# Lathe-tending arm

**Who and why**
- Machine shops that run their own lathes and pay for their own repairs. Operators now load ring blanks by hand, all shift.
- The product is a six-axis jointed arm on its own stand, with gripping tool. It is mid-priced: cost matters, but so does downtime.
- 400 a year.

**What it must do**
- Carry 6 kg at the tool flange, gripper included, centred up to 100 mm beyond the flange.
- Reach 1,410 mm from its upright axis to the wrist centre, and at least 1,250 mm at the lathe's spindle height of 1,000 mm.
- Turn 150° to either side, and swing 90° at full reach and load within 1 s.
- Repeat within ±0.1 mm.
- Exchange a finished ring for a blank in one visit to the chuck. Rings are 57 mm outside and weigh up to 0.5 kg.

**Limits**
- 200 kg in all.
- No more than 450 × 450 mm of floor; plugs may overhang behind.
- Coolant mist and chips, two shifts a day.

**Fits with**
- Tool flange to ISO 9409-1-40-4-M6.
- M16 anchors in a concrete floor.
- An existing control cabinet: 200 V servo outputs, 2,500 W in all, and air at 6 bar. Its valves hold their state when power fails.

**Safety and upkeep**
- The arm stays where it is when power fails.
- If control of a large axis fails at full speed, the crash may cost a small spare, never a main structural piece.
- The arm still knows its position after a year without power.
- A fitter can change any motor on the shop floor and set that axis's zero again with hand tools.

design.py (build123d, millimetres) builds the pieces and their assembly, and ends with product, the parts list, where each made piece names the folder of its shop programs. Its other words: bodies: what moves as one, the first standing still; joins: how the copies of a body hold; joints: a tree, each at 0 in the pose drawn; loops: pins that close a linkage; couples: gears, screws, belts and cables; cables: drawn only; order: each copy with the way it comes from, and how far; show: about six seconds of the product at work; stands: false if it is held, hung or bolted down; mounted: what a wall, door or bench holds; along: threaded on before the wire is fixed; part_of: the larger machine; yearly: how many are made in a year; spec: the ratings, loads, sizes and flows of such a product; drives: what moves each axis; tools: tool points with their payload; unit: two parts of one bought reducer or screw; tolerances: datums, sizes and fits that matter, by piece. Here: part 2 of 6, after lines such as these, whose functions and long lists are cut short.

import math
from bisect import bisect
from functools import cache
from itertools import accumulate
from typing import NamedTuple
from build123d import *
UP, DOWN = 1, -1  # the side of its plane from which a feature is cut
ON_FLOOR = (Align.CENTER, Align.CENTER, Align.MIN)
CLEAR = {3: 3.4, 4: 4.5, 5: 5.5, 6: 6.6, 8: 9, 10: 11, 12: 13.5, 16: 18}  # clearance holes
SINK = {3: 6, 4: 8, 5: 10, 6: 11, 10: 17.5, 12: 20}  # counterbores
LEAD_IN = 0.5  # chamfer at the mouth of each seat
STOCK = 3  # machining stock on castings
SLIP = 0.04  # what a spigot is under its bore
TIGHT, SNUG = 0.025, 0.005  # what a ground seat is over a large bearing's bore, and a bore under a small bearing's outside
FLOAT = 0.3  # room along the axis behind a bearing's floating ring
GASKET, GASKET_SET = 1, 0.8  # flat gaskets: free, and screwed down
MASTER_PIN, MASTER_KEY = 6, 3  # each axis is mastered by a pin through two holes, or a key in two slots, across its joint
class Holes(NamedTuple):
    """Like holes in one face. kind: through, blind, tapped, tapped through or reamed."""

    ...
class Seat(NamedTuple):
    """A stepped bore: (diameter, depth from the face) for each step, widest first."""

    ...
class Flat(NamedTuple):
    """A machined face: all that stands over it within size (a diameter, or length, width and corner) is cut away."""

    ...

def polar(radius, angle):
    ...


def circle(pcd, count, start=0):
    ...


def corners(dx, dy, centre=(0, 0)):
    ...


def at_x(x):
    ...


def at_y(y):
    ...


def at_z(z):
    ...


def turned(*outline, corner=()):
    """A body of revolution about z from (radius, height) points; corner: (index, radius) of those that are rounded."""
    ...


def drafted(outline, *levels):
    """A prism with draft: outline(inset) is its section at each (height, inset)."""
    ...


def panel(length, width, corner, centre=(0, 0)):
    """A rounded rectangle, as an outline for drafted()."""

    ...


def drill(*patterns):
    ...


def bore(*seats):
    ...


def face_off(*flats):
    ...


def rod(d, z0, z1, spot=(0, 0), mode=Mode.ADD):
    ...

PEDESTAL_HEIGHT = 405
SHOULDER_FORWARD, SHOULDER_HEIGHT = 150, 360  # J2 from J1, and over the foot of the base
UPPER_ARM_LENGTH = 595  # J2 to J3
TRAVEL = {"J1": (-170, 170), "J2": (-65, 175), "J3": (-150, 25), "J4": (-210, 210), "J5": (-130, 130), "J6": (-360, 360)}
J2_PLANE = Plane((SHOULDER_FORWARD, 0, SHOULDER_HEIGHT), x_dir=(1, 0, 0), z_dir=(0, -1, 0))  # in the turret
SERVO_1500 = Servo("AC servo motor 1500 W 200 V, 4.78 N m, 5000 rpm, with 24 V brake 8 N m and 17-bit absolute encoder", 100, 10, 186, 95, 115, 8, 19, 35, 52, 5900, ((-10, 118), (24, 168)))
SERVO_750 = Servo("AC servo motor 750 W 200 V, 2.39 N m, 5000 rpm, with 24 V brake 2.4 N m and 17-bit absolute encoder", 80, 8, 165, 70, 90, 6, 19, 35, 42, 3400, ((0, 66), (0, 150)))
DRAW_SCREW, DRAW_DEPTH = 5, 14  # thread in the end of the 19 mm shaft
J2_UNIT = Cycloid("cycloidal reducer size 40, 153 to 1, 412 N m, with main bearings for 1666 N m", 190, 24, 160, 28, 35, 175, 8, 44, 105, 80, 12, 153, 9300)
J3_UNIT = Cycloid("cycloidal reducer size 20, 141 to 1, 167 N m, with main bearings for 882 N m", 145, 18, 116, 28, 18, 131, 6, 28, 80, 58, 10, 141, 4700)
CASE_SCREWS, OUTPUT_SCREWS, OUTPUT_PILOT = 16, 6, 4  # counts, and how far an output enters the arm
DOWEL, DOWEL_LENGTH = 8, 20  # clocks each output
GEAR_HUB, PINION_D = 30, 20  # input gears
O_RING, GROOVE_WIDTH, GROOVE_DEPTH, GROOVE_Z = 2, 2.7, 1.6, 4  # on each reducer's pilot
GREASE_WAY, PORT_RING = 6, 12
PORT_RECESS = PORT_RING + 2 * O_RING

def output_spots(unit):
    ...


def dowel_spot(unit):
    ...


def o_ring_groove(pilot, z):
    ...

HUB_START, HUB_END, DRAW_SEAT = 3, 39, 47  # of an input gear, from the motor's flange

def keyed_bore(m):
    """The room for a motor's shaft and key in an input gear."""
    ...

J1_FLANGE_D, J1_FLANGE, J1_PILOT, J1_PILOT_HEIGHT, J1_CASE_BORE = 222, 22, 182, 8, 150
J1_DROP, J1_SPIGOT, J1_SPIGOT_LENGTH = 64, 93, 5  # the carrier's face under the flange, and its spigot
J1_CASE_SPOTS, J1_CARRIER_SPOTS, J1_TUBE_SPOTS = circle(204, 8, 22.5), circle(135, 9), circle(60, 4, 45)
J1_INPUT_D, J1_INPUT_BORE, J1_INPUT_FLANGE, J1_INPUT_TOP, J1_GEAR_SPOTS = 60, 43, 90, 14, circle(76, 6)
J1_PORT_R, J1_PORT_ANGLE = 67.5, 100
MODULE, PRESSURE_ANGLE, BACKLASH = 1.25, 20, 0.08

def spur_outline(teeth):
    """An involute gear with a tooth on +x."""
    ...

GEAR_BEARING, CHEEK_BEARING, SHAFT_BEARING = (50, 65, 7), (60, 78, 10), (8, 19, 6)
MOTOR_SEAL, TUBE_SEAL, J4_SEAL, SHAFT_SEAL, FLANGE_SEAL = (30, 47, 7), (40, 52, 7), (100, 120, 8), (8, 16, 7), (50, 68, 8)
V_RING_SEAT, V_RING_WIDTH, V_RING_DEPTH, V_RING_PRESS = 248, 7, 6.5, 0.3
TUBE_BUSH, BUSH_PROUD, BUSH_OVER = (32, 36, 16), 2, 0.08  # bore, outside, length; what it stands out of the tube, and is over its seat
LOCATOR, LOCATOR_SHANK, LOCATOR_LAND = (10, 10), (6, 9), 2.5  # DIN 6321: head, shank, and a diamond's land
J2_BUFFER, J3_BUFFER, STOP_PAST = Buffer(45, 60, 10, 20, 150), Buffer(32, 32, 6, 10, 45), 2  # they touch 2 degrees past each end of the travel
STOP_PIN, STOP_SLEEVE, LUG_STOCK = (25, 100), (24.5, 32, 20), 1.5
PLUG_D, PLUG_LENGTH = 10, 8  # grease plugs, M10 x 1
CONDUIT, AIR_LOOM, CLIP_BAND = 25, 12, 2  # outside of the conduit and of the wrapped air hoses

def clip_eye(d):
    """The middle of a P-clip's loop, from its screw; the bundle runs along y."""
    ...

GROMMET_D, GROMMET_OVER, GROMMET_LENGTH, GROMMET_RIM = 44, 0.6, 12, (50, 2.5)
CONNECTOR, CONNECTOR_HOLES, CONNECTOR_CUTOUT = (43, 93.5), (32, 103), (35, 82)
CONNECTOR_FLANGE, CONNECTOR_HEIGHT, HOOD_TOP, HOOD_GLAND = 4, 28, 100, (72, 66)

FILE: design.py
@cache
def make_connector():
    width, length = CONNECTOR
    with BuildPart() as housing:
        with BuildSketch():
            RectangleRounded(width, length + 20, 4)
        extrude(amount=CONNECTOR_FLANGE)
        with BuildSketch():
            RectangleRounded(width, length, 5)
        extrude(amount=CONNECTOR_HEIGHT)
        with Locations((0, 0, -14)):  # the insert, with its terminals
            Box(CONNECTOR_CUTOUT[0] - 3, CONNECTOR_CUTOUT[1] - 6, 14, align=ON_FLOOR)
        with BuildSketch(Plane.YZ) as levers:
            for way in (-1, 1):
                with Locations((way * length / 4, CONNECTOR_HEIGHT)):
                    SlotCenterToCenter(24, 11, rotation=90 + 25 * way)
        for way in (-1, 1):
            extrude(Pos(way * width / 2, 0, 0) * levers.sketch, amount=2, dir=(way, 0, 0))
        drill(Holes(at_z(CONNECTOR_FLANGE), UP, corners(*CONNECTOR_HOLES), CLEAR[4], CONNECTOR_FLANGE))
    return housing.part


@cache
def make_hood():
    width, length = CONNECTOR
    with BuildPart() as hood:
        with BuildSketch(Plane.YZ) as side:
            Polygon((-length / 2, CONNECTOR_HEIGHT), (length / 2, CONNECTOR_HEIGHT), (length / 2, HOOD_TOP), (-length / 2 + 12, HOOD_TOP), (-length / 2, HOOD_TOP - 14), align=None)
        extrude(amount=width / 2, both=True)
        fillet([edge for edge in hood.edges() if edge.center().Z > CONNECTOR_HEIGHT + 1], 4)
        with Locations(Pos(0, 0, HOOD_GLAND[0]) * Rot(90, 0, 0)):
            add(turned((0, 40), (14, 40), (14, HOOD_GLAND[1] - 6), (10, HOOD_GLAND[1]), (0, HOOD_GLAND[1])))
    return hood.part


BATTERY, BATTERY_SPOTS = (58, 32, 17), [(-34, 0), (34, 0)]


@cache
def make_battery():
    with BuildPart() as pack:
        Box(*BATTERY, align=ON_FLOOR)
        fillet(pack.edges().filter_by(Axis.X).group_by(Axis.Z)[-1], 7)
        with BuildSketch():
            SlotCenterToCenter(2 * BATTERY_SPOTS[1][0], 9)
        extrude(amount=2)
        drill(Holes(at_z(2), UP, BATTERY_SPOTS, CLEAR[3], 2))
    return pack.part


STANDOFF, STANDOFF_FLATS = 20, 5.5  # M3, tapped through


@cache
def make_standoff():
    with BuildPart() as post:
        rod(1.18 * STANDOFF_FLATS, 0, STANDOFF)
        chamfer(post.edges().filter_by(GeomType.CIRCLE), 0.08 * STANDOFF_FLATS)
        with BuildSketch():
            RegularPolygon(STANDOFF_FLATS / 2, 6, major_radius=False, rotation=30)
        extrude(amount=STANDOFF, mode=Mode.INTERSECT)
        Hole(1.5)
    return post.part


# Three-jaw air gripper, 32 bore: it stands on z = 0 and is drawn open
GRIPPER_D, GRIPPER_HEIGHT, GRIPPER_BORE, GRIPPER_SPOTS = 52, 44, 32, circle(43, 3, 60)
GRIPPER_CAP = (17, 1)  # between the jaws
JAW_IN, JAW_OUT, JAW_WIDTH, JAW_BOTTOM, JAW_TOP, JAW_STROKE, PISTON_STROKE = 13, 30, 8, 35, 47, 4, 8
JAW_SPOTS, JAW_ANGLES, JAW_PIN = [(16, 0), (23, 0)], (0, 120, 240), (7.5, 30)
PORT_ANGLE, PORT_HEIGHTS, PORT_FACE = 120, (7, 22), 25
BORE_ENDS = (10 - PISTON_STROKE, 18)
PORT_WAY, PORT_WAY_START, PORT_GROOVE = 2, 20.5, 15.5  # each port's way slants to a groove round its end of the bore, which the piston can't cover
SWITCH_SLOT, SWITCH_SLOT_R = 4, 24.5  # round slots for 4 mm cylinder switches
SWITCH_ENDS, SWITCH_LEAD, SWITCH_LEAD_Z, SWITCH_TAIL = (1, 23), 2.5, 20, 4  # the switch lies along the piston's stroke
SWITCH_SCREW, SWITCH_SCREW_PITCH = (2, 3), 0.4  # its tip bears on the slot's floor, and wedges the switch under the lips
SWITCH_THREAD, SWITCH_SCREW_SUNK = Holes(at_x(SWITCH_SLOT / 2), UP, [(0, 5)], SWITCH_SCREW[0], SWITCH_SLOT), 0.85
GRIPPER_HOLES = Holes(at_z(GRIPPER_HEIGHT), UP, GRIPPER_SPOTS, CLEAR[4], GRIPPER_HEIGHT, sink=(7.4, 6))
GRIPPER_PORTS = Holes(Plane(Rot(0, 0, PORT_ANGLE) * at_x(PORT_FACE).location), UP, [(0, z) for z in PORT_HEIGHTS], 5, 5)


def jaw_section(play):
    """A jaw's T, across its slide."""
    with BuildSketch(Plane.YZ) as tee:
        with Locations((0, JAW_BOTTOM - play)):
            Rectangle(JAW_WIDTH + 2 * play, JAW_TOP - JAW_BOTTOM + play, align=(Align.CENTER, Align.MIN))
            Rectangle(JAW_WIDTH + 4 + 2 * play, 4 + 2 * play, align=(Align.CENTER, Align.MIN))
    return tee.sketch


@cache
def make_gripper_body():
    with BuildPart() as body:
        rod(GRIPPER_D, 0, GRIPPER_HEIGHT)
        chamfer(body.edges().filter_by(GeomType.CIRCLE), LEAD_IN)
        rod(GRIPPER_CAP[0], GRIPPER_HEIGHT, GRIPPER_HEIGHT + GRIPPER_CAP[1])
        rod(GRIPPER_BORE, *BORE_ENDS, mode=Mode.SUBTRACT)
        rod(18.1, 18, GRIPPER_HEIGHT - 1.5, mode=Mode.SUBTRACT)
        for angle in JAW_ANGLES:
            extrude(Rot(0, 0, angle) * Pos(JAW_IN - JAW_STROKE, 0, 0) * jaw_section(0.04), amount=JAW_OUT, mode=Mode.SUBTRACT)
            with Locations(Rot(0, 0, angle) * Pos(10, 0, JAW_PIN[1] - 3)):  # way for the jaw's tongue
                Box(14, 3.4, 10, align=ON_FLOOR, mode=Mode.SUBTRACT)
        with PolarLocations(SWITCH_SLOT_R, 6, 30):
            Cylinder(SWITCH_SLOT / 2, JAW_BOTTOM - 2, align=ON_FLOOR, mode=Mode.SUBTRACT)
        face_off(Flat(GRIPPER_PORTS.plane, UP, (20, 58, 1)))
        drill(GRIPPER_HOLES, GRIPPER_PORTS)
        for height, end in zip(PORT_HEIGHTS, BORE_ENDS):
            port, groove = Vector(*polar(PORT_WAY_START, PORT_ANGLE), height), Vector(*polar(GRIPPER_BORE / 2, PORT_ANGLE), end)
            drill(Holes(Plane(port, z_dir=port - groove), UP, [(0, 0)], PORT_WAY, (port - groove).length))
            with Locations((0, 0, end)):
                Torus(PORT_GROOVE, PORT_WAY / 2, mode=Mode.SUBTRACT)
    return body.part


@cache
def make_gripper_switch():
    """Its lead leaves along x."""
    with BuildPart() as switch:
        rod(SWITCH_SLOT, *SWITCH_ENDS)
        chamfer(switch.edges().filter_by(GeomType.CIRCLE), LEAD_IN)
        with Locations((0, 0, SWITCH_LEAD_Z)):
            Box(SWITCH_TAIL, SWITCH_LEAD, SWITCH_SLOT, align=(Align.MIN, Align.CENTER, Align.CENTER))
        drill(SWITCH_THREAD)
    return switch.part


@cache
def make_gripper_piston():
    r, z = JAW_PIN
    with BuildPart() as piston:
        rod(GRIPPER_BORE - 0.1, 10, 18)
        rod(18, 18, GRIPPER_HEIGHT - 2)
        for angle in JAW_ANGLES:  # a slit for each tongue, and a slanted slot for its pin
            with Locations(Rot(0, 0, angle) * Pos(6, 0, z - 3)):
                Box(10, 3.2, 20, align=ON_FLOOR, mode=Mode.SUBTRACT)
            with BuildSketch(Plane(Rot(0, 0, angle) * Plane.XZ.location)):
                with Locations((r - JAW_STROKE / 2, z + PISTON_STROKE / 2)):
                    SlotCenterToCenter(math.hypot(JAW_STROKE, PISTON_STROKE) + 0.4, 2.1, rotation=math.degrees(math.atan2(PISTON_STROKE, -JAW_STROKE)))
            extrude(amount=2.9, both=True, mode=Mode.SUBTRACT)
    return piston.part


@cache
def make_gripper_jaw():
    r, z = JAW_PIN
    with BuildPart() as jaw:
        extrude(Pos(JAW_IN, 0, 0) * jaw_section(0), amount=JAW_OUT - JAW_IN)
        with BuildSketch(Plane.XZ):
            Polygon((r - 2, z - 2), (JAW_IN + 3, z - 2), (JAW_IN + 3, JAW_BOTTOM + 1), (JAW_IN, JAW_BOTTOM + 1), (r - 2, z + 2), align=None)
        extrude(amount=1.5, both=True)
        with Locations(Pos(r, 0, z) * Rot(90, 0, 0)):
            Cylinder(1, 5.4)
        for spot in JAW_SPOTS:
            rod(3, JAW_TOP - 7, JAW_TOP, spot, Mode.SUBTRACT)
    return jaw.part


# ---------------------------------------------------------------- pedestal

PLATE, FOOT_PLATE, TOP_PLATE, TOP_THICKNESS = 15, 380, 305, 18
COLUMN_HEIGHT = PEDESTAL_HEIGHT - PLATE - TOP_THICKNESS
COLUMN, COLUMN_WALL, COLUMN_CORNER = 150, 6, 12
ANCHOR_SPOTS, BASE_BOLT_SPOTS = corners(320, 320), corners(230, 230)
TOP_STOCK = 2  # the top is faced flat within 0.1 after welding
BASE_DOWEL_SPOTS, DIAMOND_ANGLE = [(126, 78), (-78, -126)], 45  # a round pin, and a diamond that bears across the line between them
VENT = 60  # lets the column breathe in welding and painting
TOP_THREADS = Holes(at_z(TOP_THICKNESS), UP, BASE_BOLT_SPOTS, 16, TOP_THICKNESS, "tapped through")
TOP_DOWELS = Holes(at_z(TOP_THICKNESS), UP, BASE_DOWEL_SPOTS, LOCATOR_SHANK[0], LOCATOR_SHANK[1] + 1, "reamed", lead=LEAD_IN)


@cache
def make_pedestal_foot():
    with BuildPart() as foot:
        with BuildSketch():
            RectangleRounded(FOOT_PLATE, FOOT_PLATE, 3)
            with Locations(*ANCHOR_SPOTS):
                Circle(CLEAR[16] / 2, mode=Mode.SUBTRACT)
        extrude(amount=PLATE)
    return foot.part


@cache
def make_pedestal_column():
    with BuildPart() as column:
        with BuildSketch():
            RectangleRounded(COLUMN, COLUMN, COLUMN_CORNER)
            offset(amount=-COLUMN_WALL, mode=Mode.SUBTRACT)
        extrude(amount=COLUMN_HEIGHT)
    return column.part


@cache
def make_pedestal_top():
    with BuildPart() as top:
        with BuildSketch():
            RectangleRounded(TOP_PLATE, TOP_PLATE, 8)
            Circle(VENT / 2, mode=Mode.SUBTRACT)
        extrude(amount=TOP_THICKNESS)
        drill(TOP_THREADS, TOP_DOWELS)
    return top.part


# ---------------------------------------------------------------- base

BASE_FOOT, BASE_FOOT_HEIGHT = 280, 20
DRUM_R, DRUM_HEIGHT, BASE_WALL = 138, 205, 8  # radius at the foot
BOX_BACK, BOX_WIDTH, BOX_HEIGHT = -225, 186, 197
DRAFT = 0.019  # a little over one degree
CAST_BACK = BOX_BACK - 2 - DRAFT * (BOX_HEIGHT + STOCK)  # at the parting
DECK_Z, DECK = 105, 18  # top and thickness of the deck that carries the reducer
OPENING, OPENING_CORNER, OPENING_Z = (144, 165), 10, 99  # in the back of the box
REAR = at_x(BOX_BACK)
REAR_PLATE, REAR_CORNER, REAR_SHEET = (174, 190), 5, 4
REAR_SPOTS = [(y, OPENING_Z + z) for y in (-80, 80) for z in (-84, 0, 84)] + [(0, OPENING_Z + z) for z in (-89, 89)]  # at each corner and in the middle of each edge
J1_STOP_R, J1_STOP_Z, J1_STOP_TOP = 168, 198, 219  # the turret's nose meets the pin's sleeve at 171 degrees either way
J1_STOP_RELIEF, J1_STOP_BLOCK = (40, 28), (-194, 54, 111)  # room for the pin to bend in; end, width and underside of the block that holds it
POST_X, POST_Z, POST, HARNESS_POST, EARTH_POST = -100, 68, 14, 0, -36  # under the deck, facing the opening, for the harness clip and the earth
RIM_BORE, DRAIN_ANGLE, OUTLET_Z, OUTLET_RIB = 238, 70, 91, 20
DISC_Z, EAR_ANGLE, EAR_R, EAR_PIN_SPOT = 207, 219, 128, (7, 24)  # the turret's underside, and its ear
MASTER_POSE = {"J1": -45, "J2": 90, "J3": -90}  # where the pins go in; J4 and J5 are mastered straight, J6 with the flange's pin hole up
J1_MASTER = Rot(0, 0, MASTER_POSE["J1"] + EAR_ANGLE) * Pos(EAR_R, 0) * Pos(EAR_PIN_SPOT)
J1_SEAT_Z = DECK_Z + J1_DROP

BASE_FLATS = {
    "foot": Flat(Plane.XY, DOWN, (600, 400, 1)),
    "rim": Flat(at_z(DRUM_HEIGHT), UP, (300,)),
    "deck": Flat(at_z(DECK_Z), UP, (200,)),
    "stop": Flat(at_z(J1_STOP_Z), UP, (58,), (-J1_STOP_R, 0)),
    "posts": Flat(at_x(POST_X), DOWN, (70, 30, 1), ((HARNESS_POST + EARTH_POST) / 2, POST_Z - 4), STOCK),
    "back": Flat(REAR, DOWN, (240, 260, 1), (0, OPENING_Z)),
}
BASE_SEAT = Seat(at_z(DECK_Z), UP, [(J1_SPIGOT, DECK + 1)])
BASE_BOLTS = Holes(at_z(BASE_FOOT_HEIGHT), UP, BASE_BOLT_SPOTS, CLEAR[16], BASE_FOOT_HEIGHT, sink=(32, 1))
BASE_DOWELS = Holes(Plane.XY, DOWN, BASE_DOWEL_SPOTS, LOCATOR[0], LOCATOR[1] + 2, "reamed", lead=1)  # H7 on g6: the arm goes back within 0.15 at full reach
CARRIER_HOLES = Holes(at_z(DECK_Z - DECK), DOWN, J1_CARRIER_SPOTS, CLEAR[10], DECK, sink=(20, 1))
J1_STOP = Seat(at_z(J1_STOP_Z), UP, [J1_STOP_RELIEF, (STOP_PIN[0] - 0.02, J1_STOP_Z - J1_STOP_TOP + STOP_PIN[1])], (-J1_STOP_R, 0))
J1_STOP_DRIFT = Holes(at_z(J1_STOP_TOP - STOP_PIN[1]), UP, [J1_STOP.spot], 10, J1_STOP_TOP - STOP_PIN[1] - J1_STOP_BLOCK[2])  # to push a bent pin out
BASE_MASTER = Holes(at_z(BOX_HEIGHT), UP, [(J1_MASTER.position.X, J1_MASTER.position.Y)], MASTER_PIN, 8, "reamed")
POST_THREADS = Holes(at_x(POST_X), DOWN, [(HARNESS_POST, POST_Z), (EARTH_POST, POST_Z)], 5, 10, "tapped")
BASE_DRAIN = Holes(Plane(Rot(0, 0, DRAIN_ANGLE) * at_x(DRUM_R).location), UP, [(0, DECK_Z + 1.5)], 10, 16)  # from the floor round the reducer
J1_PORT = Holes(at_z(DECK_Z), UP, [polar(J1_PORT_R, J1_PORT_ANGLE)], GREASE_WAY, DECK_Z - OUTLET_Z + 3, "blind", (PORT_RECESS, GROOVE_DEPTH))
J1_OUTLET = Holes(Plane(Rot(0, 0, J1_PORT_ANGLE) * at_x(DRUM_R - 1.5).location), UP, [(0, OUTLET_Z)], PLUG_D, 10, "tapped", fine=1)
J1_OUTLET_WAY = J1_OUTLET._replace(d=GREASE_WAY - 1, depth=DRUM_R - 1.5 - J1_PORT_R, kind="blind")
REAR_THREADS = Holes(REAR, DOWN, REAR_SPOTS, 5, 10, "tapped")


@cache
def base_skin():
    def plan(inset):
        with BuildSketch() as sketch:
            Circle(DRUM_R - inset)
            Rectangle(-CAST_BACK - inset, BOX_WIDTH - 2 * inset, align=(Align.MAX, Align.CENTER))
            fillet(sketch.vertices().filter_by_position(Axis.X, CAST_BACK / 2 - 10, 0), 16 + inset)
            fillet(sketch.vertices().group_by(Axis.X)[0], 8 - inset)
        return sketch.sketch

    with BuildPart() as skin:
        add(drafted(plan, (-STOCK, 0), (BOX_HEIGHT, DRAFT * (BOX_HEIGHT + STOCK))))
        top = DRUM_R - DRAFT * (BOX_HEIGHT + STOCK)
        add(turned((0, BOX_HEIGHT), (top, BOX_HEIGHT), (top - 0.3, DRUM_HEIGHT + STOCK), (0, DRUM_HEIGHT + STOCK)))
        with BuildPart(mode=Mode.PRIVATE) as foot:
            add(drafted(panel(BASE_FOOT, BASE_FOOT, 12), (-STOCK, -0.4), (BASE_FOOT_HEIGHT, 0.4)))
            fillet(foot.faces().sort_by(Axis.Z)[-1].edges(), 1.5)
        add(foot.part)
        with Locations((-J1_STOP_R, 0, BOX_HEIGHT)):
            Cone(26, 24, J1_STOP_Z + STOCK - BOX_HEIGHT, align=ON_FLOOR)
    return skin.part


@cache
def base_room():
    r, under, hole = DRUM_R - BASE_WALL, DECK_Z - DECK, J1_SPIGOT / 2 - STOCK
    over, pad, neck = DECK_Z - 4, J1_PILOT / 2 - 2, DRUM_HEIGHT - 20
    with BuildPart() as room:
        with BuildPart(mode=Mode.PRIVATE) as box:
            with Locations((BOX_BACK + 16, 0, BASE_WALL)):
                Box(140, BOX_WIDTH - 2 * BASE_WALL - 6, BOX_HEIGHT - 2 * BASE_WALL, align=(Align.MIN, Align.CENTER, Align.MIN))
            fillet(box.edges(), 6)
            rod(2 * DRUM_R - 5, under - 6, BOX_HEIGHT, mode=Mode.SUBTRACT)
            end, width, low = J1_STOP_BLOCK
            with Locations((end, 0, low)):
                Box(-end - r, width, BOX_HEIGHT - low, align=(Align.MIN, Align.CENTER, Align.MIN), mode=Mode.SUBTRACT)
        add(box.part)
        add(turned((0, -10), (r, -10), (r - DRAFT * under, under), (hole, under), (hole, DECK_Z + STOCK), (pad, DECK_Z + STOCK), (pad + 3, over), (r - DRAFT * over, over), (r - DRAFT * neck, neck), (RIM_BORE / 2, neck + 10), (RIM_BORE / 2, DRUM_HEIGHT + 10), (0, DRUM_HEIGHT + 10), corner=[(2, 6), (7, 6)]))
        with BuildSketch(at_x(BOX_BACK - 20)):
            with Locations((0, OPENING_Z)):
                RectangleRounded(*OPENING, OPENING_CORNER)
        extrude(amount=45)
        with Locations(*[(POST_X - LUG_STOCK, y, POST_Z - 12) for y, _ in POST_THREADS.spots]):
            Box(POST + 4, POST, DECK_Z - POST_Z, align=(Align.MIN, Align.CENTER, Align.MIN), mode=Mode.SUBTRACT)
        with Locations(Rot(0, 0, J1_PORT_ANGLE) * Pos(J1_PORT_R - OUTLET_RIB / 2, 0, OUTLET_Z) * Rot(0, 90, 0)):
            Cylinder(OUTLET_RIB / 2 - 0.5, r + OUTLET_RIB / 2 - J1_PORT_R, align=ON_FLOOR, mode=Mode.SUBTRACT)
    return room.part


@cache
def make_base():
    with BuildPart() as base:
        add(base_skin())
        add(base_room(), mode=Mode.SUBTRACT)
        face_off(*BASE_FLATS.values())
        seat, back = V_RING_SEAT / 2, DISC_Z - V_RING_WIDTH
        add(turned((seat - LEAD_IN, DRUM_HEIGHT), (seat, DRUM_HEIGHT - LEAD_IN), (seat, back), (DRUM_R, back), (DRUM_R, DRUM_HEIGHT)), mode=Mode.SUBTRACT)
        bore(BASE_SEAT, J1_STOP)
        drill(BASE_BOLTS, BASE_DOWELS, CARRIER_HOLES, J1_STOP_DRIFT, BASE_MASTER, POST_THREADS, REAR_THREADS, BASE_DRAIN, J1_PORT, J1_OUTLET, J1_OUTLET_WAY)
    return base.part


# The connector plate is seen from behind: x across, y up from the foot, z out of the base
REAR_FRAME = Plane((BOX_BACK - GASKET_SET, 0, 0), x_dir=(0, -1, 0), z_dir=(-1, 0, 0)).location
# The board's end rises into the door's opening, under the battery, and there both battery sockets face the door
CONNECTOR_SPOTS, BOARD_CENTRE, DOOR_CENTRE, BATTERY_RISE = [(48, 64), (-48, 64)], (0, 94), (0, 152), 7
BOARD, BOARD_THICKNESS, BOARD_SPOTS, BOARD_HOLE = (48, 96), 1.6, corners(39, 66, (0, 10)), 3.2  # its y points down
BATTERY_SOCKETS, SOCKET_PITCH, ENCODER_SOCKET_SPOT = [(-12, -42), (12, -42)], 2.5, (0, 30)  # the encoders' socket is on its back
DOOR, DOOR_SHEET, DOOR_OPENING, DOOR_SPOTS = (104, 60), 3, (82, 48), [(-46.5, 0), (46.5, 0)]
DOOR_CORNER, DOOR_OPENING_CORNER = 4, 3
REAR_CONNECTOR_THREADS = Holes(at_z(REAR_SHEET), UP, [spot for centre in CONNECTOR_SPOTS for spot in corners(*CONNECTOR_HOLES, centre)], 4, REAR_SHEET, "tapped through")
REAR_BOARD_HOLES = Holes(at_z(REAR_SHEET), UP, [(BOARD_CENTRE[0] - x, BOARD_CENTRE[1] - y) for x, y in BOARD_SPOTS], CLEAR[3], REAR_SHEET)
REAR_DOOR_THREADS = Holes(at_z(REAR_SHEET), UP, [(x + DOOR_CENTRE[0], y + DOOR_CENTRE[1]) for x, y in DOOR_SPOTS], 3, REAR_SHEET, "tapped through")
DOOR_THREADS = Holes(at_z(DOOR_SHEET), UP, [(x, y + BATTERY_RISE) for x, y in BATTERY_SPOTS], 3, DOOR_SHEET, "tapped through")


def cut_holes(spots, d):
    with Locations(*spots):
        Circle(d / 2, mode=Mode.SUBTRACT)


@cache
def make_connector_plate():
    with BuildPart() as plate:
        with BuildSketch():
            with Locations((0, OPENING_Z)):
                RectangleRounded(*REAR_PLATE, REAR_CORNER)
            with Locations(*CONNECTOR_SPOTS):
                RectangleRounded(*CONNECTOR_CUTOUT, 2, mode=Mode.SUBTRACT)
            with Locations(DOOR_CENTRE):
                RectangleRounded(*DOOR_OPENING, DOOR_OPENING_CORNER, mode=Mode.SUBTRACT)
            cut_holes(REAR_SPOTS, CLEAR[5])
        extrude(amount=REAR_SHEET)
        drill(REAR_CONNECTOR_THREADS, REAR_BOARD_HOLES, REAR_DOOR_THREADS)
    return plate.part


@cache
def make_connector_gasket():
    with BuildPart() as gasket:
        with BuildSketch():
            with Locations((0, OPENING_Z)):
                RectangleRounded(*REAR_PLATE, REAR_CORNER)
                RectangleRounded(*OPENING, OPENING_CORNER, mode=Mode.SUBTRACT)
            cut_holes(REAR_SPOTS, CLEAR[5])
        extrude(amount=GASKET)
    return gasket.part


@cache
def make_battery_door():
    with BuildPart() as door:
        with BuildSketch():
            RectangleRounded(*DOOR, DOOR_CORNER)
            cut_holes(DOOR_SPOTS, CLEAR[3])
        extrude(amount=DOOR_SHEET)
        drill(DOOR_THREADS)
    return door.part


@cache
def make_door_gasket():
    with BuildPart() as gasket:
        with BuildSketch():
            RectangleRounded(*DOOR, DOOR_CORNER)
            RectangleRounded(*DOOR_OPENING, DOOR_OPENING_CORNER, mode=Mode.SUBTRACT)
            cut_holes(DOOR_SPOTS, CLEAR[3])
        extrude(amount=GASKET)
    return gasket.part


@cache
def make_battery_board():
    with BuildPart() as board:
        with BuildSketch():
            Rectangle(*BOARD)
            cut_holes(BOARD_SPOTS, BOARD_HOLE)
        extrude(amount=BOARD_THICKNESS)
    return board.part


# ---------------------------------------------------------------- J1 and turret (heights from the foot of the base)

TUBE_D, TUBE_BORE, TUBE_FLANGE, TUBE_FLANGE_D, TUBE_LENGTH = 40, 34, 5, 74, 122
TUBE_GROOVE_Z = 20  # for the O-ring that seals it in the reducer's carrier
TUBE_Z = DECK_Z - J1_SPIGOT_LENGTH - TUBE_FLANGE
TUBE_HOLES = Holes(Plane.XY, DOWN, J1_TUBE_SPOTS, CLEAR[4], TUBE_FLANGE)
GEAR_TEETH, PINION_TEETH, GEAR_FACE, GEAR_RECESS = 100, 20, 12, 2
GEAR_COLLAR, GEAR_COLLAR_D = 2, 100  # under the teeth; it lengthens the pilot on the reducer's input
GEAR_Z = J1_SEAT_Z + J1_INPUT_TOP - GEAR_RECESS
GEAR_SHOULDER, GEAR_SHOULDER_D = 15, 54
GEAR_BEARING_TOP, TUBE_SEAL_Z = GEAR_Z + GEAR_SHOULDER + GEAR_BEARING[2] + FLOAT, 214
GEAR_HOLES = Holes(at_z(GEAR_FACE), UP, J1_GEAR_SPOTS, CLEAR[5], GEAR_FACE, sink=(SINK[5], 5))
J1_MOTOR_ANGLE, J1_MOTOR_Z = 150, 245
J1_MOTOR_SPOT = polar(MODULE * (GEAR_TEETH + PINION_TEETH) / 2, J1_MOTOR_ANGLE)
PINION_END = J1_MOTOR_Z - GEAR_Z + 1  # from the motor's flange
PINION_FACE, PINION_NECK, PINION_BORE_END = 14, 21, SERVO_750.shaft_length

DISC_R, DISC_EDGE, DISC_TOP, SKIRT_R = 135, 214, 221, 116
CEILING_Z, CENTRE_BOSS_Z = 198, 234
RING_R, RING_FACE, RING_BACK, RING_BACK_R = 105, 45, -20, 80  # the shoulder ring, along J2
NECK, NECK_FACE = (62, 140), 39  # where it stands on the disc; its face, along J2
RIB, RIB_LINE = 12, [(-92, 212), (-88, 256), (-62, 283), (12, 380), (62, 405), (100, 212)]
DISC_RIB, DISC_RIBS = 10, [(61, -114, 236), (3, -76, 232)]  # low ribs on the disc: x, y of the tip, height at the root
J2_STOP_R, J2_STOP_Z, J2_LUG_ANGLE = 123, 67, -19  # a lug of the upper arm meets a buffer on one of two anvils
J2_LUG, J2_LUG_HALF, J2_ANVIL = (100, 139), 11, (46, 30)  # the lug's ends and half angle; an anvil along the radius, and across
J2_BUFFER_LEAN = math.degrees(math.atan2(J2_BUFFER.stroke / 2, J2_STOP_R - J2_BUFFER.d / 2))  # the lug lies square on it halfway through the stroke
J2_ANVILS = [
    Rot(0, 0, end + J2_LUG_ANGLE + way * (STOP_PAST + J2_LUG_HALF + J2_BUFFER_LEAN)) * Pos(J2_STOP_R, way * (J2_BUFFER.height - J2_BUFFER.stroke / 2 + J2_ANVIL[1] / 2))
    for end, way in zip(TRAVEL["J2"], (-1, 1))
]
J2_ANVIL_FACES = [Plane(J2_PLANE.location * place * Pos(0, way * J2_ANVIL[1] / 2, J2_STOP_Z) * Rot(-90 * way, 0, 0)) for place, way in zip(J2_ANVILS, (1, -1))]
J2_MASTER_ANGLE, J2_MASTER_BOSS, RING_SEAT_D = MASTER_POSE["J2"] + J2_LUG_ANGLE, 16, J2_UNIT.flange_d + 2
NOSE_WIDTH, NOSE_END = 22, 176  # J1's stop
# Two DIN 580 M12 eyes, 240 kg as a pair at 45 degrees, stand upright on the ring while the arm is lifted, and come out afterwards.
# With J2 at 80 and J3 at -150 degrees its 138 kg hang level, midway between them and 135 under their middles
EYE_SPOTS, EYE_Z, EYE_BOSS = [(80, -12), (160, -12)], 474, 34
EAR_Z, BRACKET_Y, BRACKET_SPOTS = 217, 7, [(0, 18), (0, 40)]
EAR = Rot(0, 0, EAR_ANGLE) * Pos(EAR_R, 0, EAR_Z)
BRACKET_SEAT = EAR * Pos(0, BRACKET_Y) * Rot(0, 0, 90)  # y points to J1
J1_MOTOR_SEAT = Pos(*J1_MOTOR_SPOT, J1_MOTOR_Z) * Rot(0, 0, J1_MOTOR_ANGLE + 90)
J1_GREASE_SPOTS = [polar(72, 75)]
PILOT_PLAY = 0.02  # the J1 reducer's seat is cut to the middle of H7

SEAL_DEPTH = 15  # the floor of each motor seal's seat, from the motor's flange

TURRET_FLATS = {
    "skirt": Flat(at_z(J1_SEAT_Z), DOWN, (260,)),
    "motor": Flat(Plane(J1_MOTOR_SEAT), UP, (92, 92, 12)),
    "gate": Flat(at_y(DISC_R - 3), DOWN, (76, 30, 8), (0, DISC_EDGE - 3)),  # where the melt came in
    "ear": Flat(Plane(EAR), UP, (36, 76, 8), (3, 4)),
    "bracket": Flat(Plane(BRACKET_SEAT), UP, (32, 52, 8), (0, 25)),
    **{f"eye {k}": Flat(at_z(EYE_Z), UP, (EYE_BOSS + 6,), spot) for k, spot in enumerate(EYE_SPOTS)},
    "ring": Flat(J2_PLANE.offset(RING_FACE), UP, (RING_SEAT_D + 4,)),
    "back": Flat(J2_PLANE.offset(RING_BACK), DOWN, (200,)),
}
V_RING_TRACK = Flat(at_z(DISC_Z), DOWN, (2 * DISC_R,))  # faced outside the skirt
TURRET_SEATS = {
    "reducer": Seat(at_z(J1_SEAT_Z), DOWN, [(J1_PILOT + PILOT_PLAY, CEILING_Z - J1_SEAT_Z), (GEAR_BEARING[1], GEAR_BEARING_TOP - J1_SEAT_Z), (59, GEAR_BEARING_TOP + 2 - J1_SEAT_Z), (TUBE_SEAL[1], TUBE_SEAL_Z - J1_SEAT_Z), (GROMMET_D, CENTRE_BOSS_Z + 1 - J1_SEAT_Z)]),
    "J1 motor": Seat(at_z(J1_MOTOR_Z), UP, [(SERVO_750.pilot, 4), (MOTOR_SEAL[1], SEAL_DEPTH), (34, J1_MOTOR_Z - CEILING_Z + 1)], J1_MOTOR_SPOT),
    "J2 reducer": Seat(J2_PLANE.offset(RING_FACE), UP, [(J2_UNIT.pilot, 30)]),
    "J2 motor": Seat(J2_PLANE.offset(RING_BACK), DOWN, [(SERVO_1500.pilot, 4), (MOTOR_SEAL[1], SEAL_DEPTH), (36, 28)]),
}
J1_CASE_THREADS = Holes(at_z(J1_SEAT_Z), DOWN, J1_CASE_SPOTS, 10, 21, "tapped")
J1_MOTOR_THREADS = Holes(Plane(J1_MOTOR_SEAT), UP, circle(SERVO_750.pcd, 4, 45), 6, 14, "tapped")
J1_GREASE = Holes(at_z(DISC_TOP), UP, J1_GREASE_SPOTS, PLUG_D, DISC_TOP - CEILING_Z, "tapped through", (16, 1), 1)
EAR_THREADS = Holes(Plane(BRACKET_SEAT), UP, BRACKET_SPOTS, 6, 12, "tapped")
EAR_MASTER = Holes(Plane(EAR), UP, [EAR_PIN_SPOT], MASTER_PIN, EAR_Z - DISC_Z)
J2_CASE_THREADS = Holes(J2_PLANE.offset(RING_FACE), UP, circle(J2_UNIT.case_pcd, CASE_SCREWS), 8, 19, "tapped")
J2_BUFFER_THREADS = [Holes(face, UP, [(0, 0)], J2_BUFFER.thread, J2_BUFFER.stud + 2, "tapped") for face in J2_ANVIL_FACES]
J2_MASTER = Holes(J2_PLANE.offset(RING_FACE - 1), UP, [polar(J2_STOP_R, J2_MASTER_ANGLE)], MASTER_PIN, J2_MASTER_BOSS)
NECK_THREAD = Holes(J2_PLANE.offset(NECK_FACE), UP, [(-10, -112)], 8, 16, "tapped", (16, 1))  # these two take a transport brace, in the lower buffer's place
BRACE_THREAD = Holes(J2_PLANE.offset(NECK_FACE), UP, [(-52, -121)], 6, 12, "tapped")
NOSE_THREAD = Holes(at_y(-NOSE_WIDTH / 2), UP, [(NOSE_END - 8, DISC_Z + 17)], 5, 8, "tapped")  # for the dog of a zone switch
EYE_THREADS = Holes(at_z(EYE_Z), UP, EYE_SPOTS, 12, 22, "tapped")
J2_MOTOR_THREADS = Holes(J2_PLANE.offset(RING_BACK), DOWN, circle(SERVO_1500.pcd, 4, 45), 8, 17, "tapped")
J2_GREASE = Holes(J2_PLANE.offset(RING_BACK), DOWN, [(0, 62)], PLUG_D, 28, "tapped through", fine=1)

def cable_tube_outline():
    r, inner, flange = (TUBE_D - SLIP) / 2, TUBE_BORE / 2, TUBE_FLANGE_D / 2
    outside = [(r - 0.7, TUBE_LENGTH), (r, TUBE_LENGTH - 2), (r, TUBE_FLANGE), (flange, TUBE_FLANGE), (flange, 0)]
    seat, depth = TUBE_BUSH[1] / 2, TUBE_BUSH[2] - BUSH_PROUD  # a plastic bush in each mouth keeps the leads off the steel
    lower = [(seat + 0.3, 0), (seat, 0.3), (seat, depth), (inner, depth)]
    return outside, lower + [(x, TUBE_LENGTH - z) for x, z in lower[::-1]]


@cache
def make_cable_tube():
    outside, inside = cable_tube_outline()
    with BuildPart() as tube:
        add(turned(*outside, *inside))
        add(o_ring_groove(TUBE_D, TUBE_GROOVE_Z), mode=Mode.SUBTRACT)
        drill(TUBE_HOLES)
    return tube.part


def centre_gear_outline():
    r, hub, top, inner, recess = MODULE * (GEAR_TEETH + 2) / 2, (GEAR_BEARING[0] + TIGHT) / 2, GEAR_SHOULDER + GEAR_BEARING[2], J1_INPUT_BORE / 2, J1_INPUT_FLANGE / 2
    outside = [(inner, top), (hub - LEAD_IN, top), (hub, top - LEAD_IN), (hub, GEAR_SHOULDER), (GEAR_SHOULDER_D / 2, GEAR_SHOULDER), (GEAR_SHOULDER_D / 2, GEAR_FACE), (r, GEAR_FACE), (r, 0)]
    collar = [(GEAR_COLLAR_D / 2 + GEAR_COLLAR, 0), (GEAR_COLLAR_D / 2, -GEAR_COLLAR)]
    return outside + collar, [(recess + LEAD_IN, -GEAR_COLLAR), (recess, LEAD_IN - GEAR_COLLAR), (recess, GEAR_RECESS), (inner, GEAR_RECESS)]


@cache
def make_centre_gear():
    outside, inside = centre_gear_outline()
    with BuildPart() as gear:
        extrude(spur_outline(GEAR_TEETH), amount=GEAR_SHOULDER + GEAR_BEARING[2], both=True)
        add(turned(*[(r + (r > 60), z) for r, z in outside], *inside), mode=Mode.INTERSECT)
        drill(GEAR_HOLES)
    return gear.part


def pinion_outline():
    """In the motor's coordinates."""
    hub = GEAR_HUB / 2
    return [(hub, HUB_START), (hub, HUB_END - 5), (hub - 1.25, HUB_END - 2), (hub - 1.25, HUB_END), (PINION_NECK / 2, HUB_END), (PINION_NECK / 2, PINION_END - PINION_FACE)]


PINION_HOLE = Holes(at_z(PINION_END), UP, [(0, 0)], CLEAR[DRAW_SCREW], PINION_END - SERVO_750.shaft_length, sink=(SINK[DRAW_SCREW], 10))


@cache
def make_j1_pinion():
    with BuildPart() as pinion:
        add(turned((0, HUB_START), *pinion_outline(), (0, PINION_END - PINION_FACE)))
        extrude(Pos(0, 0, PINION_END) * spur_outline(PINION_TEETH), amount=PINION_FACE, dir=(0, 0, -1))
        add(keyed_bore(SERVO_750), mode=Mode.SUBTRACT)
        bore(Seat(at_z(HUB_START), DOWN, [(SERVO_750.shaft, 2)]))
        drill(PINION_HOLE)
    return pinion.part


@cache
def turret_disc():
    """What stands on the parting, and under it."""
    with BuildPart() as disc:
        add(turned((0, J1_SEAT_Z - STOCK), (SKIRT_R - 1, J1_SEAT_Z - STOCK), (SKIRT_R, DISC_Z), (DISC_R, DISC_Z), (DISC_R - 0.3, DISC_EDGE), (100, DISC_TOP), (0, DISC_TOP), corner=[(2, 4), (4, 4), (5, 60)]))
        add(turned((0, DISC_TOP - 1), (31, DISC_TOP - 1), (28, CENTRE_BOSS_Z), (0, CENTRE_BOSS_Z)))
        with Locations(J1_MOTOR_SEAT):
            add(drafted(panel(SERVO_750.square + 2, SERVO_750.square + 2, 8), (DISC_Z + 3 - J1_MOTOR_Z, -2), (STOCK, 0)))
        with Locations(EAR):
            add(drafted(panel(28, 64, 8, (0, 4)), (DISC_Z - EAR_Z, -1), (STOCK, 0)))
        add(drafted(panel(70, NOSE_WIDTH, 3, (NOSE_END - 35, 0)), (DISC_Z, 0), (DISC_Z + 46, 1)))
        for x, tip, top in DISC_RIBS:
            line = [(5 - RING_FACE, DISC_EDGE), (tip, DISC_EDGE), (5 - RING_FACE, top)]
            loft([Face(Wire.make_polygon([(x + way * (DISC_RIB / 2 + 0.1 * (top - z)), y, z) for y, z in line])) for way in (-1, 1)])
    return disc.part


@cache
def turret_shoulder():
    """The ring round J2, with its neck and rib."""
    front = RING_FACE + STOCK
    low = DISC_Z + 2 - SHOULDER_HEIGHT
    with BuildPart() as shoulder:
        add(turned((0, RING_FACE - 1), (RING_R - 3, RING_FACE - 1), (RING_R, 2), (RING_BACK_R, RING_BACK - STOCK), (0, RING_BACK - STOCK), corner=[(2, 8)]))
        rod(RING_SEAT_D, RING_FACE - 1, front)
        with BuildSketch(at_z(-8)) as neck:
            Polygon((NECK[0] - SHOULDER_FORWARD, low), (NECK[1] - SHOULDER_FORWARD, low), (NECK[1] - SHOULDER_FORWARD + 4, low + 14), (36, -92), (NECK[0] - SHOULDER_FORWARD, -40), align=None)
        extrude(amount=NECK_FACE + 8)
        with BuildSketch(at_z(NECK_FACE - 0.5)) as rib:
            Polygon(*[(x - SHOULDER_FORWARD, z - SHOULDER_HEIGHT) for x, z in RIB_LINE[::-1]], align=None)
            fillet(rib.vertices().filter_by_position(Axis.Y, -115, 30), 25)
        extrude(amount=-RIB)
        with BuildSketch(at_z(RING_FACE - 1)):
            with Locations(polar(J2_STOP_R - 12, J2_MASTER_ANGLE)):
                SlotCenterToCenter(24, J2_MASTER_BOSS, rotation=J2_MASTER_ANGLE)
        extrude(amount=-J2_MASTER_BOSS)
        with BuildSketch(at_z(NECK_FACE - 2)):  # anvils for the buffers
            with Locations(*J2_ANVILS):
                RectangleRounded(*J2_ANVIL, 2)
        extrude(amount=J2_STOP_Z + J2_BUFFER.d / 2 - NECK_FACE + 2)
        with BuildSketch(at_z(NECK_FACE - 1)):  # roots tie them to the ring
            with Locations(*[place * Pos(-18, 0) for place in J2_ANVILS]):
                RectangleRounded(J2_ANVIL[0] + 40, J2_ANVIL[1] + 16, 6)
        extrude(amount=-24)
        with Locations(J2_PLANE.location.inverse()):
            for spot in EYE_SPOTS:
                with Locations((*spot, EYE_Z + STOCK)):
                    Cone(EYE_BOSS / 2 + 1.5, EYE_BOSS / 2, 66 if spot[0] < SHOULDER_FORWARD else 26, align=(Align.CENTER, Align.CENTER, Align.MAX))
    return shoulder.part


@cache
def turret_room():
    """The cored chambers of both reducers."""
    r, face = J2_UNIT.pilot / 2 - STOCK, RING_FACE
    with BuildPart() as room:
        add(turned((0, J1_SEAT_Z - 10), (J1_PILOT / 2 - STOCK, J1_SEAT_Z - 10), (J1_PILOT / 2 - STOCK - 1, CEILING_Z - STOCK), (18, CEILING_Z - STOCK), (18, CENTRE_BOSS_Z + 10), (0, CENTRE_BOSS_Z + 10), corner=[(2, 3)]))
        with Locations(J2_PLANE):
            add(turned((0, face + 10), (r, face + 10), (r - 1, 6), (14, 6), (14, RING_BACK - 10), (0, RING_BACK - 10), corner=[(2, 6)]))
    return room.part


@cache
def turret_casting():
    with BuildPart() as casting:
        add(turret_disc())
        with Locations(J2_PLANE):
            add(turret_shoulder())
        add(turret_room(), mode=Mode.SUBTRACT)
    return casting.part


@cache
def make_turret():
    with BuildPart() as turret:
        add(turret_casting())
        face_off(*TURRET_FLATS.values())
        bore(*TURRET_SEATS.values())
        drill(J1_CASE_THREADS, J1_MOTOR_THREADS, J1_GREASE, EAR_THREADS, EAR_MASTER, J2_CASE_THREADS, *J2_BUFFER_THREADS, J2_MASTER, NECK_THREAD, BRACE_THREAD, NOSE_THREAD, EYE_THREADS, J2_MOTOR_THREADS, J2_GREASE)
    return turret.part


SHEET = 3  # bridges and motor plates; all strips are bent with an inside radius of one thickness
BRACKET_BAR, BRACKET_WIDTH, BRACKET_FOOT, BRACKET_BACK, BRACKET_HEIGHT, BRACKET_TOP = 6, 24, 47, -17, 64, 49
BRACKET_LINE = [(BRACKET_FOOT, BRACKET_BAR / 2), *[(BRACKET_BACK + BRACKET_BAR / 2, z) for z in (BRACKET_BAR / 2, BRACKET_HEIGHT - BRACKET_BAR / 2)], (BRACKET_TOP, BRACKET_HEIGHT - BRACKET_BAR / 2)]
BRACKET_HOLES = Holes(at_z(BRACKET_BAR), UP, BRACKET_SPOTS, CLEAR[6], BRACKET_BAR)
BRACKET_ACCESS = Holes(at_z(BRACKET_HEIGHT), UP, BRACKET_SPOTS, SINK[6], BRACKET_BAR)  # for the foot's screws and their driver
BRACKET_CLIP_HOLE = Holes(at_z(BRACKET_HEIGHT), UP, [(0, 29)], CLEAR[5], BRACKET_BAR)


def bent_strip(plane, width, *line, thickness=SHEET):
    """A strip of sheet whose middle follows a line with right-angled bends."""
    with BuildPart() as strip:
        with BuildSketch(plane):
            with BuildLine():
                FilletPolyline(*line, radius=1.5 * thickness)
            trace(line_width=thickness)
        extrude(amount=width / 2, both=True)
    return strip.part


@cache
def make_conduit_bracket():
    with BuildPart() as bracket:
        add(bent_strip(Plane.YZ, BRACKET_WIDTH, *BRACKET_LINE, thickness=BRACKET_BAR))
        drill(BRACKET_HOLES, BRACKET_ACCESS, BRACKET_CLIP_HOLE)
    return bracket.part


# ---------------------------------------------------------------- upper arm

SHOULDER_R, ELBOW_R, WAIST_R = 90, 68, 1600  # the outline: two hubs, and the arc that joins them
ARM_PARTING, ARM_DRAFT, ARM_WALL = 108, 0.05, 6.5
ARM_OUTER = [(-110, 156), (180, 170), (690, 133)]  # arcs of the outer and the inner face
ARM_INNER = [(-110, 88), (200, 95), (690, 73)]
ARM_EDGE = 13
SCOOP_X, SCOOP_WIDTHS, SCOOP_FLOOR = (138, 485), (52, 12), 158
DISH_Z, DISH_R = 138, (68, 104)  # the elbow hub's face lies lower than the arm's
J2_ARM_FACE = RING_FACE + J2_UNIT.output_z - OUTPUT_PILOT
J3_FACE = 48  # where the J3 reducer seats on the elbow housing
J3_ARM_FACE = J3_FACE + J3_UNIT.output_z - OUTPUT_PILOT
SHOULDER_FLOOR, ELBOW_FLOOR = 112, 102
SHOULDER_RECESS, SHOULDER_LOBE = 63, (58, 29)  # radius; the lobe's place and radius
ELBOW_RECESS, ELBOW_LOBE = 51, (52, 25)
RECESS_WALL_END, RECESS_LIP = 4, 3  # radii where the air loom slides into the elbow's recess: at both ends of its wall, and under its lip
ELBOW_END = Pos(UPPER_ARM_LENGTH, 0, 0)
J2_LUG_Z = RING_FACE + 1
# At J3 the buffers stand on the flanks of a wedge on the arm, and meet two lugs of the elbow housing
J3_STOP_R, J3_STOP_Z, J3_STOP_ANGLE, J3_STOP_TOP = 93, 64, 169, 100
J3_LUG, J3_WEDGE, J3_WEDGE_ANGLE, J3_WEDGE_Z = (30, 24), (87, 117), 34, 48  # a lug along the radius and across; the wedge's ends, half angle and tip
J3_FLANK = J3_LUG[1] / 2 + J3_BUFFER.height  # from the middle of the lug that it meets
J3_FLANKS = [Plane(ELBOW_END * Rot(0, 0, J3_STOP_ANGLE + way * J3_WEDGE_ANGLE) * Pos(J3_STOP_R, -way * J3_FLANK, J3_STOP_Z) * Rot(-90 * way, 0, 0)) for way in (-1, 1)]
J3_MASTER_R = 98


def at_elbow(z):
    return Plane(ELBOW_END * Pos(0, 0, z))


ARM_FLATS = {
    "shoulder": Flat(at_z(J2_ARM_FACE), DOWN, (176,)),
    "elbow": Flat(at_elbow(J3_ARM_FACE), DOWN, (140,)),
    "shoulder floor": Flat(at_z(SHOULDER_FLOOR), UP, (120,)),
    "elbow floor": Flat(at_elbow(ELBOW_FLOOR), UP, (98,)),
    **{f"buffer {k}": Flat(face, UP, (J3_BUFFER.d + 14, J3_BUFFER.d + 2, 1), over=2 * STOCK) for k, face in enumerate(J3_FLANKS)},
    "gate": Flat(at_x(1.5 - SHOULDER_R), DOWN, (40, 70, 2), (0, ARM_PARTING)),  # where the melt came in
}
ARM_SEATS = {
    name: Seat(face, DOWN, [(unit.output_d, OUTPUT_PILOT), (PORT_RECESS, OUTPUT_PILOT + GROOVE_DEPTH)])
    for name, face, unit in (("shoulder", at_z(J2_ARM_FACE), J2_UNIT), ("elbow", at_elbow(J3_ARM_FACE), J3_UNIT))
}
J2_ARM_HOLES = Holes(at_z(SHOULDER_FLOOR), UP, output_spots(J2_UNIT), CLEAR[12], SHOULDER_FLOOR - J2_ARM_FACE, sink=(SINK[12], 8))
J3_ARM_HOLES = Holes(at_elbow(ELBOW_FLOOR), UP, output_spots(J3_UNIT), CLEAR[10], ELBOW_FLOOR - J3_ARM_FACE, sink=(SINK[10], 11))
DOWEL_SLIP = DOWEL + 0.1  # the pin is tight in the reducer and only clocks the arm
J2_ARM_DOWEL = Holes(at_z(J2_ARM_FACE + OUTPUT_PILOT), DOWN, dowel_spot(J2_UNIT), DOWEL_SLIP, SHOULDER_FLOOR - J2_ARM_FACE - OUTPUT_PILOT, lead=LEAD_IN)
J3_ARM_DOWEL = Holes(at_elbow(J3_ARM_FACE + OUTPUT_PILOT), DOWN, dowel_spot(J3_UNIT), DOWEL_SLIP, ELBOW_FLOOR - J3_ARM_FACE - OUTPUT_PILOT, lead=LEAD_IN)
J2_OUTLET = Holes(at_z(SHOULDER_FLOOR), UP, [(0, 0)], PLUG_D, SHOULDER_FLOOR - J2_ARM_FACE - OUTPUT_PILOT, "tapped through", fine=1)
J3_OUTLET = Holes(at_elbow(ELBOW_FLOOR), UP, [(0, 0)], PLUG_D, ELBOW_FLOOR - J3_ARM_FACE - OUTPUT_PILOT, "tapped through", fine=1)
ARM_MASTERS = [
    Holes(at_z(J2_LUG_Z), DOWN, [polar(J2_STOP_R, J2_LUG_ANGLE)], MASTER_PIN, 7, "reamed", lead=LEAD_IN),
    Holes(at_elbow(J3_WEDGE_Z), DOWN, [polar(J3_MASTER_R, J3_STOP_ANGLE)], MASTER_PIN, 7, "reamed", lead=LEAD_IN),
]
J3_BUFFER_THREADS = [Holes(face, UP, [(0, 0)], J3_BUFFER.thread, J3_BUFFER.stud + 1, "tapped") for face in J3_FLANKS]
RIM_THREAD = Holes(at_elbow(DISH_Z), UP, [(57, -11)], 4, 10, "tapped")  # for a cover over the hub


class Bridge(NamedTuple):
    """A bent strap over the conduit, on the floor of a hub."""

    floor: Plane
    width: float
    height: float
    span: float
    length: float

    @property
    def spots(self):
        return [(0, way * (self.length / 2 - 5)) for way in (-1, 1)]


SHOULDER_BRIDGE = Bridge(at_z(SHOULDER_FLOOR), 20, 54, 66, 100)
ELBOW_BRIDGE = Bridge(Plane(ELBOW_END * Pos(-30, 0, ELBOW_FLOOR)), 12, 38, 33, 64)
BRIDGE_THREADS = [Holes(bridge.floor, UP, bridge.spots, 4, 11, "tapped") for bridge in (SHOULDER_BRIDGE, ELBOW_BRIDGE)]


def arm_outline(inset):
    first, second = WAIST_R + SHOULDER_R, WAIST_R + ELBOW_R
    x = (first**2 - second**2 + UPPER_ARM_LENGTH**2) / (2 * UPPER_ARM_LENGTH)
    centre, elbow = Vector(x, math.sqrt(first**2 - x**2)), Vector(UPPER_ARM_LENGTH, 0)
    p, q = centre.normalized() * (SHOULDER_R - inset), elbow + (centre - elbow).normalized() * (ELBOW_R - inset)
    with BuildSketch() as outline:
        with BuildLine():
            waist = ThreePointArc(p, (x, centre.Y - WAIST_R - inset), q)
            mirror(waist, Plane.XZ)
            ThreePointArc((p.X, -p.Y), (inset - SHOULDER_R, 0), p)
            ThreePointArc(q, (UPPER_ARM_LENGTH + ELBOW_R - inset, 0), (q.X, -q.Y))
        make_face()
    return outline.sketch


def arm_beam(wall):
    """The crowned, waisted beam; with wall, the room in it."""
    with BuildPart() as beam:
        add(drafted(arm_outline, *[(z, wall + ARM_DRAFT * abs(z - ARM_PARTING)) for z in (60, ARM_PARTING, 180)]))
        with BuildSketch(Plane.XZ):
            with BuildLine():
                outer = ThreePointArc(*[(x, z - wall) for x, z in ARM_OUTER])
                inner = ThreePointArc(*[(x, z + wall) for x, z in ARM_INNER])
                Line(outer @ 0, inner @ 0)
                Line(outer @ 1, inner @ 1)
            make_face()
        extrude(amount=2 * SHOULDER_R, both=True, mode=Mode.INTERSECT)
        fillet([edge for edge in beam.edges() if edge.bounding_box().min.Z > ARM_PARTING + 5], ARM_EDGE - wall)
        fillet([edge for edge in beam.edges() if edge.bounding_box().max.Z < ARM_PARTING - 2], 7 - wall / 2)
    return beam.part


def arm_hollows(wall):
    """The scoop in the outer face and the dish round the elbow."""

    def scoop(inset):
        (x0, x1), (w0, w1) = SCOOP_X, SCOOP_WIDTHS
        with BuildSketch() as outline:
            Polygon((x0, -w0 / 2), (x1, -w1 / 2), (x1, w1 / 2), (x0, w0 / 2), align=None)
            offset(amount=-inset)
        return outline.sketch

    with BuildPart() as hollows:
        add(drafted(scoop, (SCOOP_FLOOR - wall, -1 - wall / 2), (SCOOP_FLOOR + 3 - wall, -6 - wall), (SCOOP_FLOOR + 16, -15 - 1.5 * wall)))
        with Locations(ELBOW_END):
            add(turned((0, DISH_Z - wall), (DISH_R[0] + wall / 2, DISH_Z - wall), (DISH_R[1] + wall / 2, DISH_Z + 26 - wall), (0, DISH_Z + 26), corner=[(1, 12)]))
    return hollows.part


def wedge(ends, angle, back, corner):
    """Two flanks at that angle to x, each set back from the line through the origin, as an outline for drafted()."""
    turn = math.radians(angle)
    flank = [(x, x * math.tan(turn) - back / math.cos(turn)) for x in ends]

    def outline(inset):
        with BuildSketch() as sketch:
            Polygon(*[(x, -y) for x, y in flank], *flank[::-1], align=None)
            offset(amount=-inset, kind=Kind.INTERSECTION)
            fillet(sketch.vertices(), corner - inset)
        return sketch.sketch

    return outline


@cache
def arm_skin():
    with BuildPart() as skin:
        add(arm_beam(0))
        add(arm_hollows(0), mode=Mode.SUBTRACT)
        add(turned((0, J2_ARM_FACE - STOCK), (74, J2_ARM_FACE - STOCK), (80, 100), (0, 100)))
        with Locations(ELBOW_END):
            add(turned((0, J3_ARM_FACE - STOCK), (56, J3_ARM_FACE - STOCK), (61, 90), (0, 90)))
        with Locations(Rot(0, 0, J2_LUG_ANGLE)):
            add(drafted(wedge(J2_LUG, J2_LUG_HALF, 0, 3), *[(z, DRAFT * (J2_STOP_Z - z)) for z in (J2_LUG_Z, ARM_PARTING)]))
            add(drafted(panel(50, 36, 6, (J2_LUG[0] - 12, 0)), (J2_ARM_FACE + 2, 0), (98, -1)))  # ties the lug to the hub's flange
        with Locations(ELBOW_END * Rot(0, 0, J3_STOP_ANGLE)):
            add(drafted(wedge(J3_WEDGE, J3_WEDGE_ANGLE, J3_FLANK - LUG_STOCK, 1.5), *[(z, DRAFT * (J3_STOP_Z - z)) for z in (J3_WEDGE_Z, 89)]))
    return skin.part


def keyhole(radius, lobe, way):
    """The opening over a hub: round, with a lobe toward the middle of the arm."""
    with BuildSketch() as opening:
        Circle(radius)
        with Locations((way * lobe[0], 0)):
            Circle(lobe[1])
        fillet(opening.vertices().filter_by(lambda v: abs(v.Y) > 1), 45 if way > 0 else 200)
    return opening.sketch


def arm_openings(top):
    with BuildPart() as openings:
        extrude(Pos(0, 0, SHOULDER_FLOOR + STOCK) * keyhole(SHOULDER_RECESS, SHOULDER_LOBE, 1), amount=top - SHOULDER_FLOOR - STOCK, dir=(0, 0, 1))
        extrude(ELBOW_END * Pos(0, 0, ELBOW_FLOOR + STOCK) * keyhole(ELBOW_RECESS, ELBOW_LOBE, -1), amount=top - ELBOW_FLOOR - STOCK, dir=(0, 0, 1))
    return openings.part


def arm_elbow_hub():
    """The flange at the elbow and the wall round its recess, which is open toward the middle of the arm."""
    with BuildPart() as hub:
        with Locations(ELBOW_END):
            add(turned((0, 60), (88, 60), (66, ELBOW_FLOOR - 2), (64, 170), (0, 170)))
        add(arm_openings(180), mode=Mode.SUBTRACT)
        upright = hub.edges().filter_by(lambda edge: edge.bounding_box().min.Z < DISH_Z < edge.bounding_box().max.Z)
        fillet(upright.sort_by(Axis.X)[:2], RECESS_WALL_END)
    return hub.part


@cache
def arm_room():
    with BuildPart() as room:
        add(arm_beam(ARM_WALL))
        add(arm_hollows(ARM_WALL), mode=Mode.SUBTRACT)
        add(turned((0, 80), (104, 80), (70, SHOULDER_FLOOR + STOCK), (0, SHOULDER_FLOOR + STOCK)), mode=Mode.SUBTRACT)  # the shoulder's flange
        add(arm_openings(180))
        fillet([edge for edge in room.edges(Select.NEW) if edge.center().X > UPPER_ARM_LENGTH / 2], RECESS_LIP)
        add(arm_elbow_hub(), mode=Mode.SUBTRACT)
        with Locations(Rot(0, 0, J2_LUG_ANGLE) * Pos(J2_STOP_R - 8, 0)):  # backs the lug
            add(turned((0, 90), (40, 90), (30, ARM_PARTING - 1), (0, ARM_PARTING - 1)), mode=Mode.SUBTRACT)
        with Locations(ELBOW_END * Pos(polar(J3_MASTER_R, J3_STOP_ANGLE))):  # backs the wedge
            add(turned((0, 80), (32, 80), (22, J3_STOP_TOP), (0, J3_STOP_TOP)), mode=Mode.SUBTRACT)
    return room.part


@cache
def arm_casting():
    with BuildPart() as casting:
        add(arm_skin())
        add(arm_room(), mode=Mode.SUBTRACT)
    return casting.part


@cache
def make_upper_arm():
    with BuildPart() as arm:
        add(arm_casting())
        face_off(*ARM_FLATS.values())
        bore(*ARM_SEATS.values())
        drill(J2_ARM_HOLES, J3_ARM_HOLES, J2_ARM_DOWEL, J3_ARM_DOWEL, J2_OUTLET, J3_OUTLET, *ARM_MASTERS, *J3_BUFFER_THREADS, RIM_THREAD, *BRIDGE_THREADS)
    return arm.part


BRIDGE_CLIP_HOLE = Holes(at_z(SHOULDER_BRIDGE.height), UP, [(0, -clip_eye(CONDUIT).X)], CLEAR[5], SHEET)
TIE_SLOTS = [Flat(at_z(SHOULDER_BRIDGE.height - SHEET - 0.5), UP, (12, 4, 1.99), (0, y)) for y in (-4, -12)]  # for cable ties


def bridge_line(bridge):
    half = [(bridge.length / 2, SHEET / 2), (bridge.span / 2, SHEET / 2), (bridge.span / 2, bridge.height - SHEET / 2)]
    return half + [(-y, z) for y, z in half[::-1]]


def bridge_holes(bridge):
    return Holes(at_z(SHEET), UP, bridge.spots, CLEAR[4], SHEET)


@cache
def make_shoulder_bridge():
    with BuildPart() as bridge:
        add(bent_strip(Plane.YZ, SHOULDER_BRIDGE.width, *bridge_line(SHOULDER_BRIDGE)))
        drill(bridge_holes(SHOULDER_BRIDGE), BRIDGE_CLIP_HOLE)
        face_off(*TIE_SLOTS)
    return bridge.part


@cache
def make_elbow_bridge():
    with BuildPart() as bridge:
        add(bent_strip(Plane.YZ, ELBOW_BRIDGE.width, *bridge_line(ELBOW_BRIDGE)))
        drill(bridge_holes(ELBOW_BRIDGE))
    return bridge.part


# ---------------------------------------------------------------- elbow housing and J4

HUB_R, J3_MOTOR_Z, NOSE_X, ELBOW_WALL = 80, -60, 291, 5.5
ELBOW_ROWS = [  # x, bottom, top, far side, near side, fullness
    (0, -76, 75, -38, 43, 4.5),
    (49, -79, 72, -42, 44, 4.5),
    (98, -77, 68, -49, 46, 4.2),
    (147, -72, 65, -56, 52, 3.5),
    (196, -67, 63, -61, 59, 2.7),
    (245, -64.5, 64, -64, 64, 2.1),
    (NOSE_X + 5, -64.5, 64.5, -64.5, 64.5, 2),
]
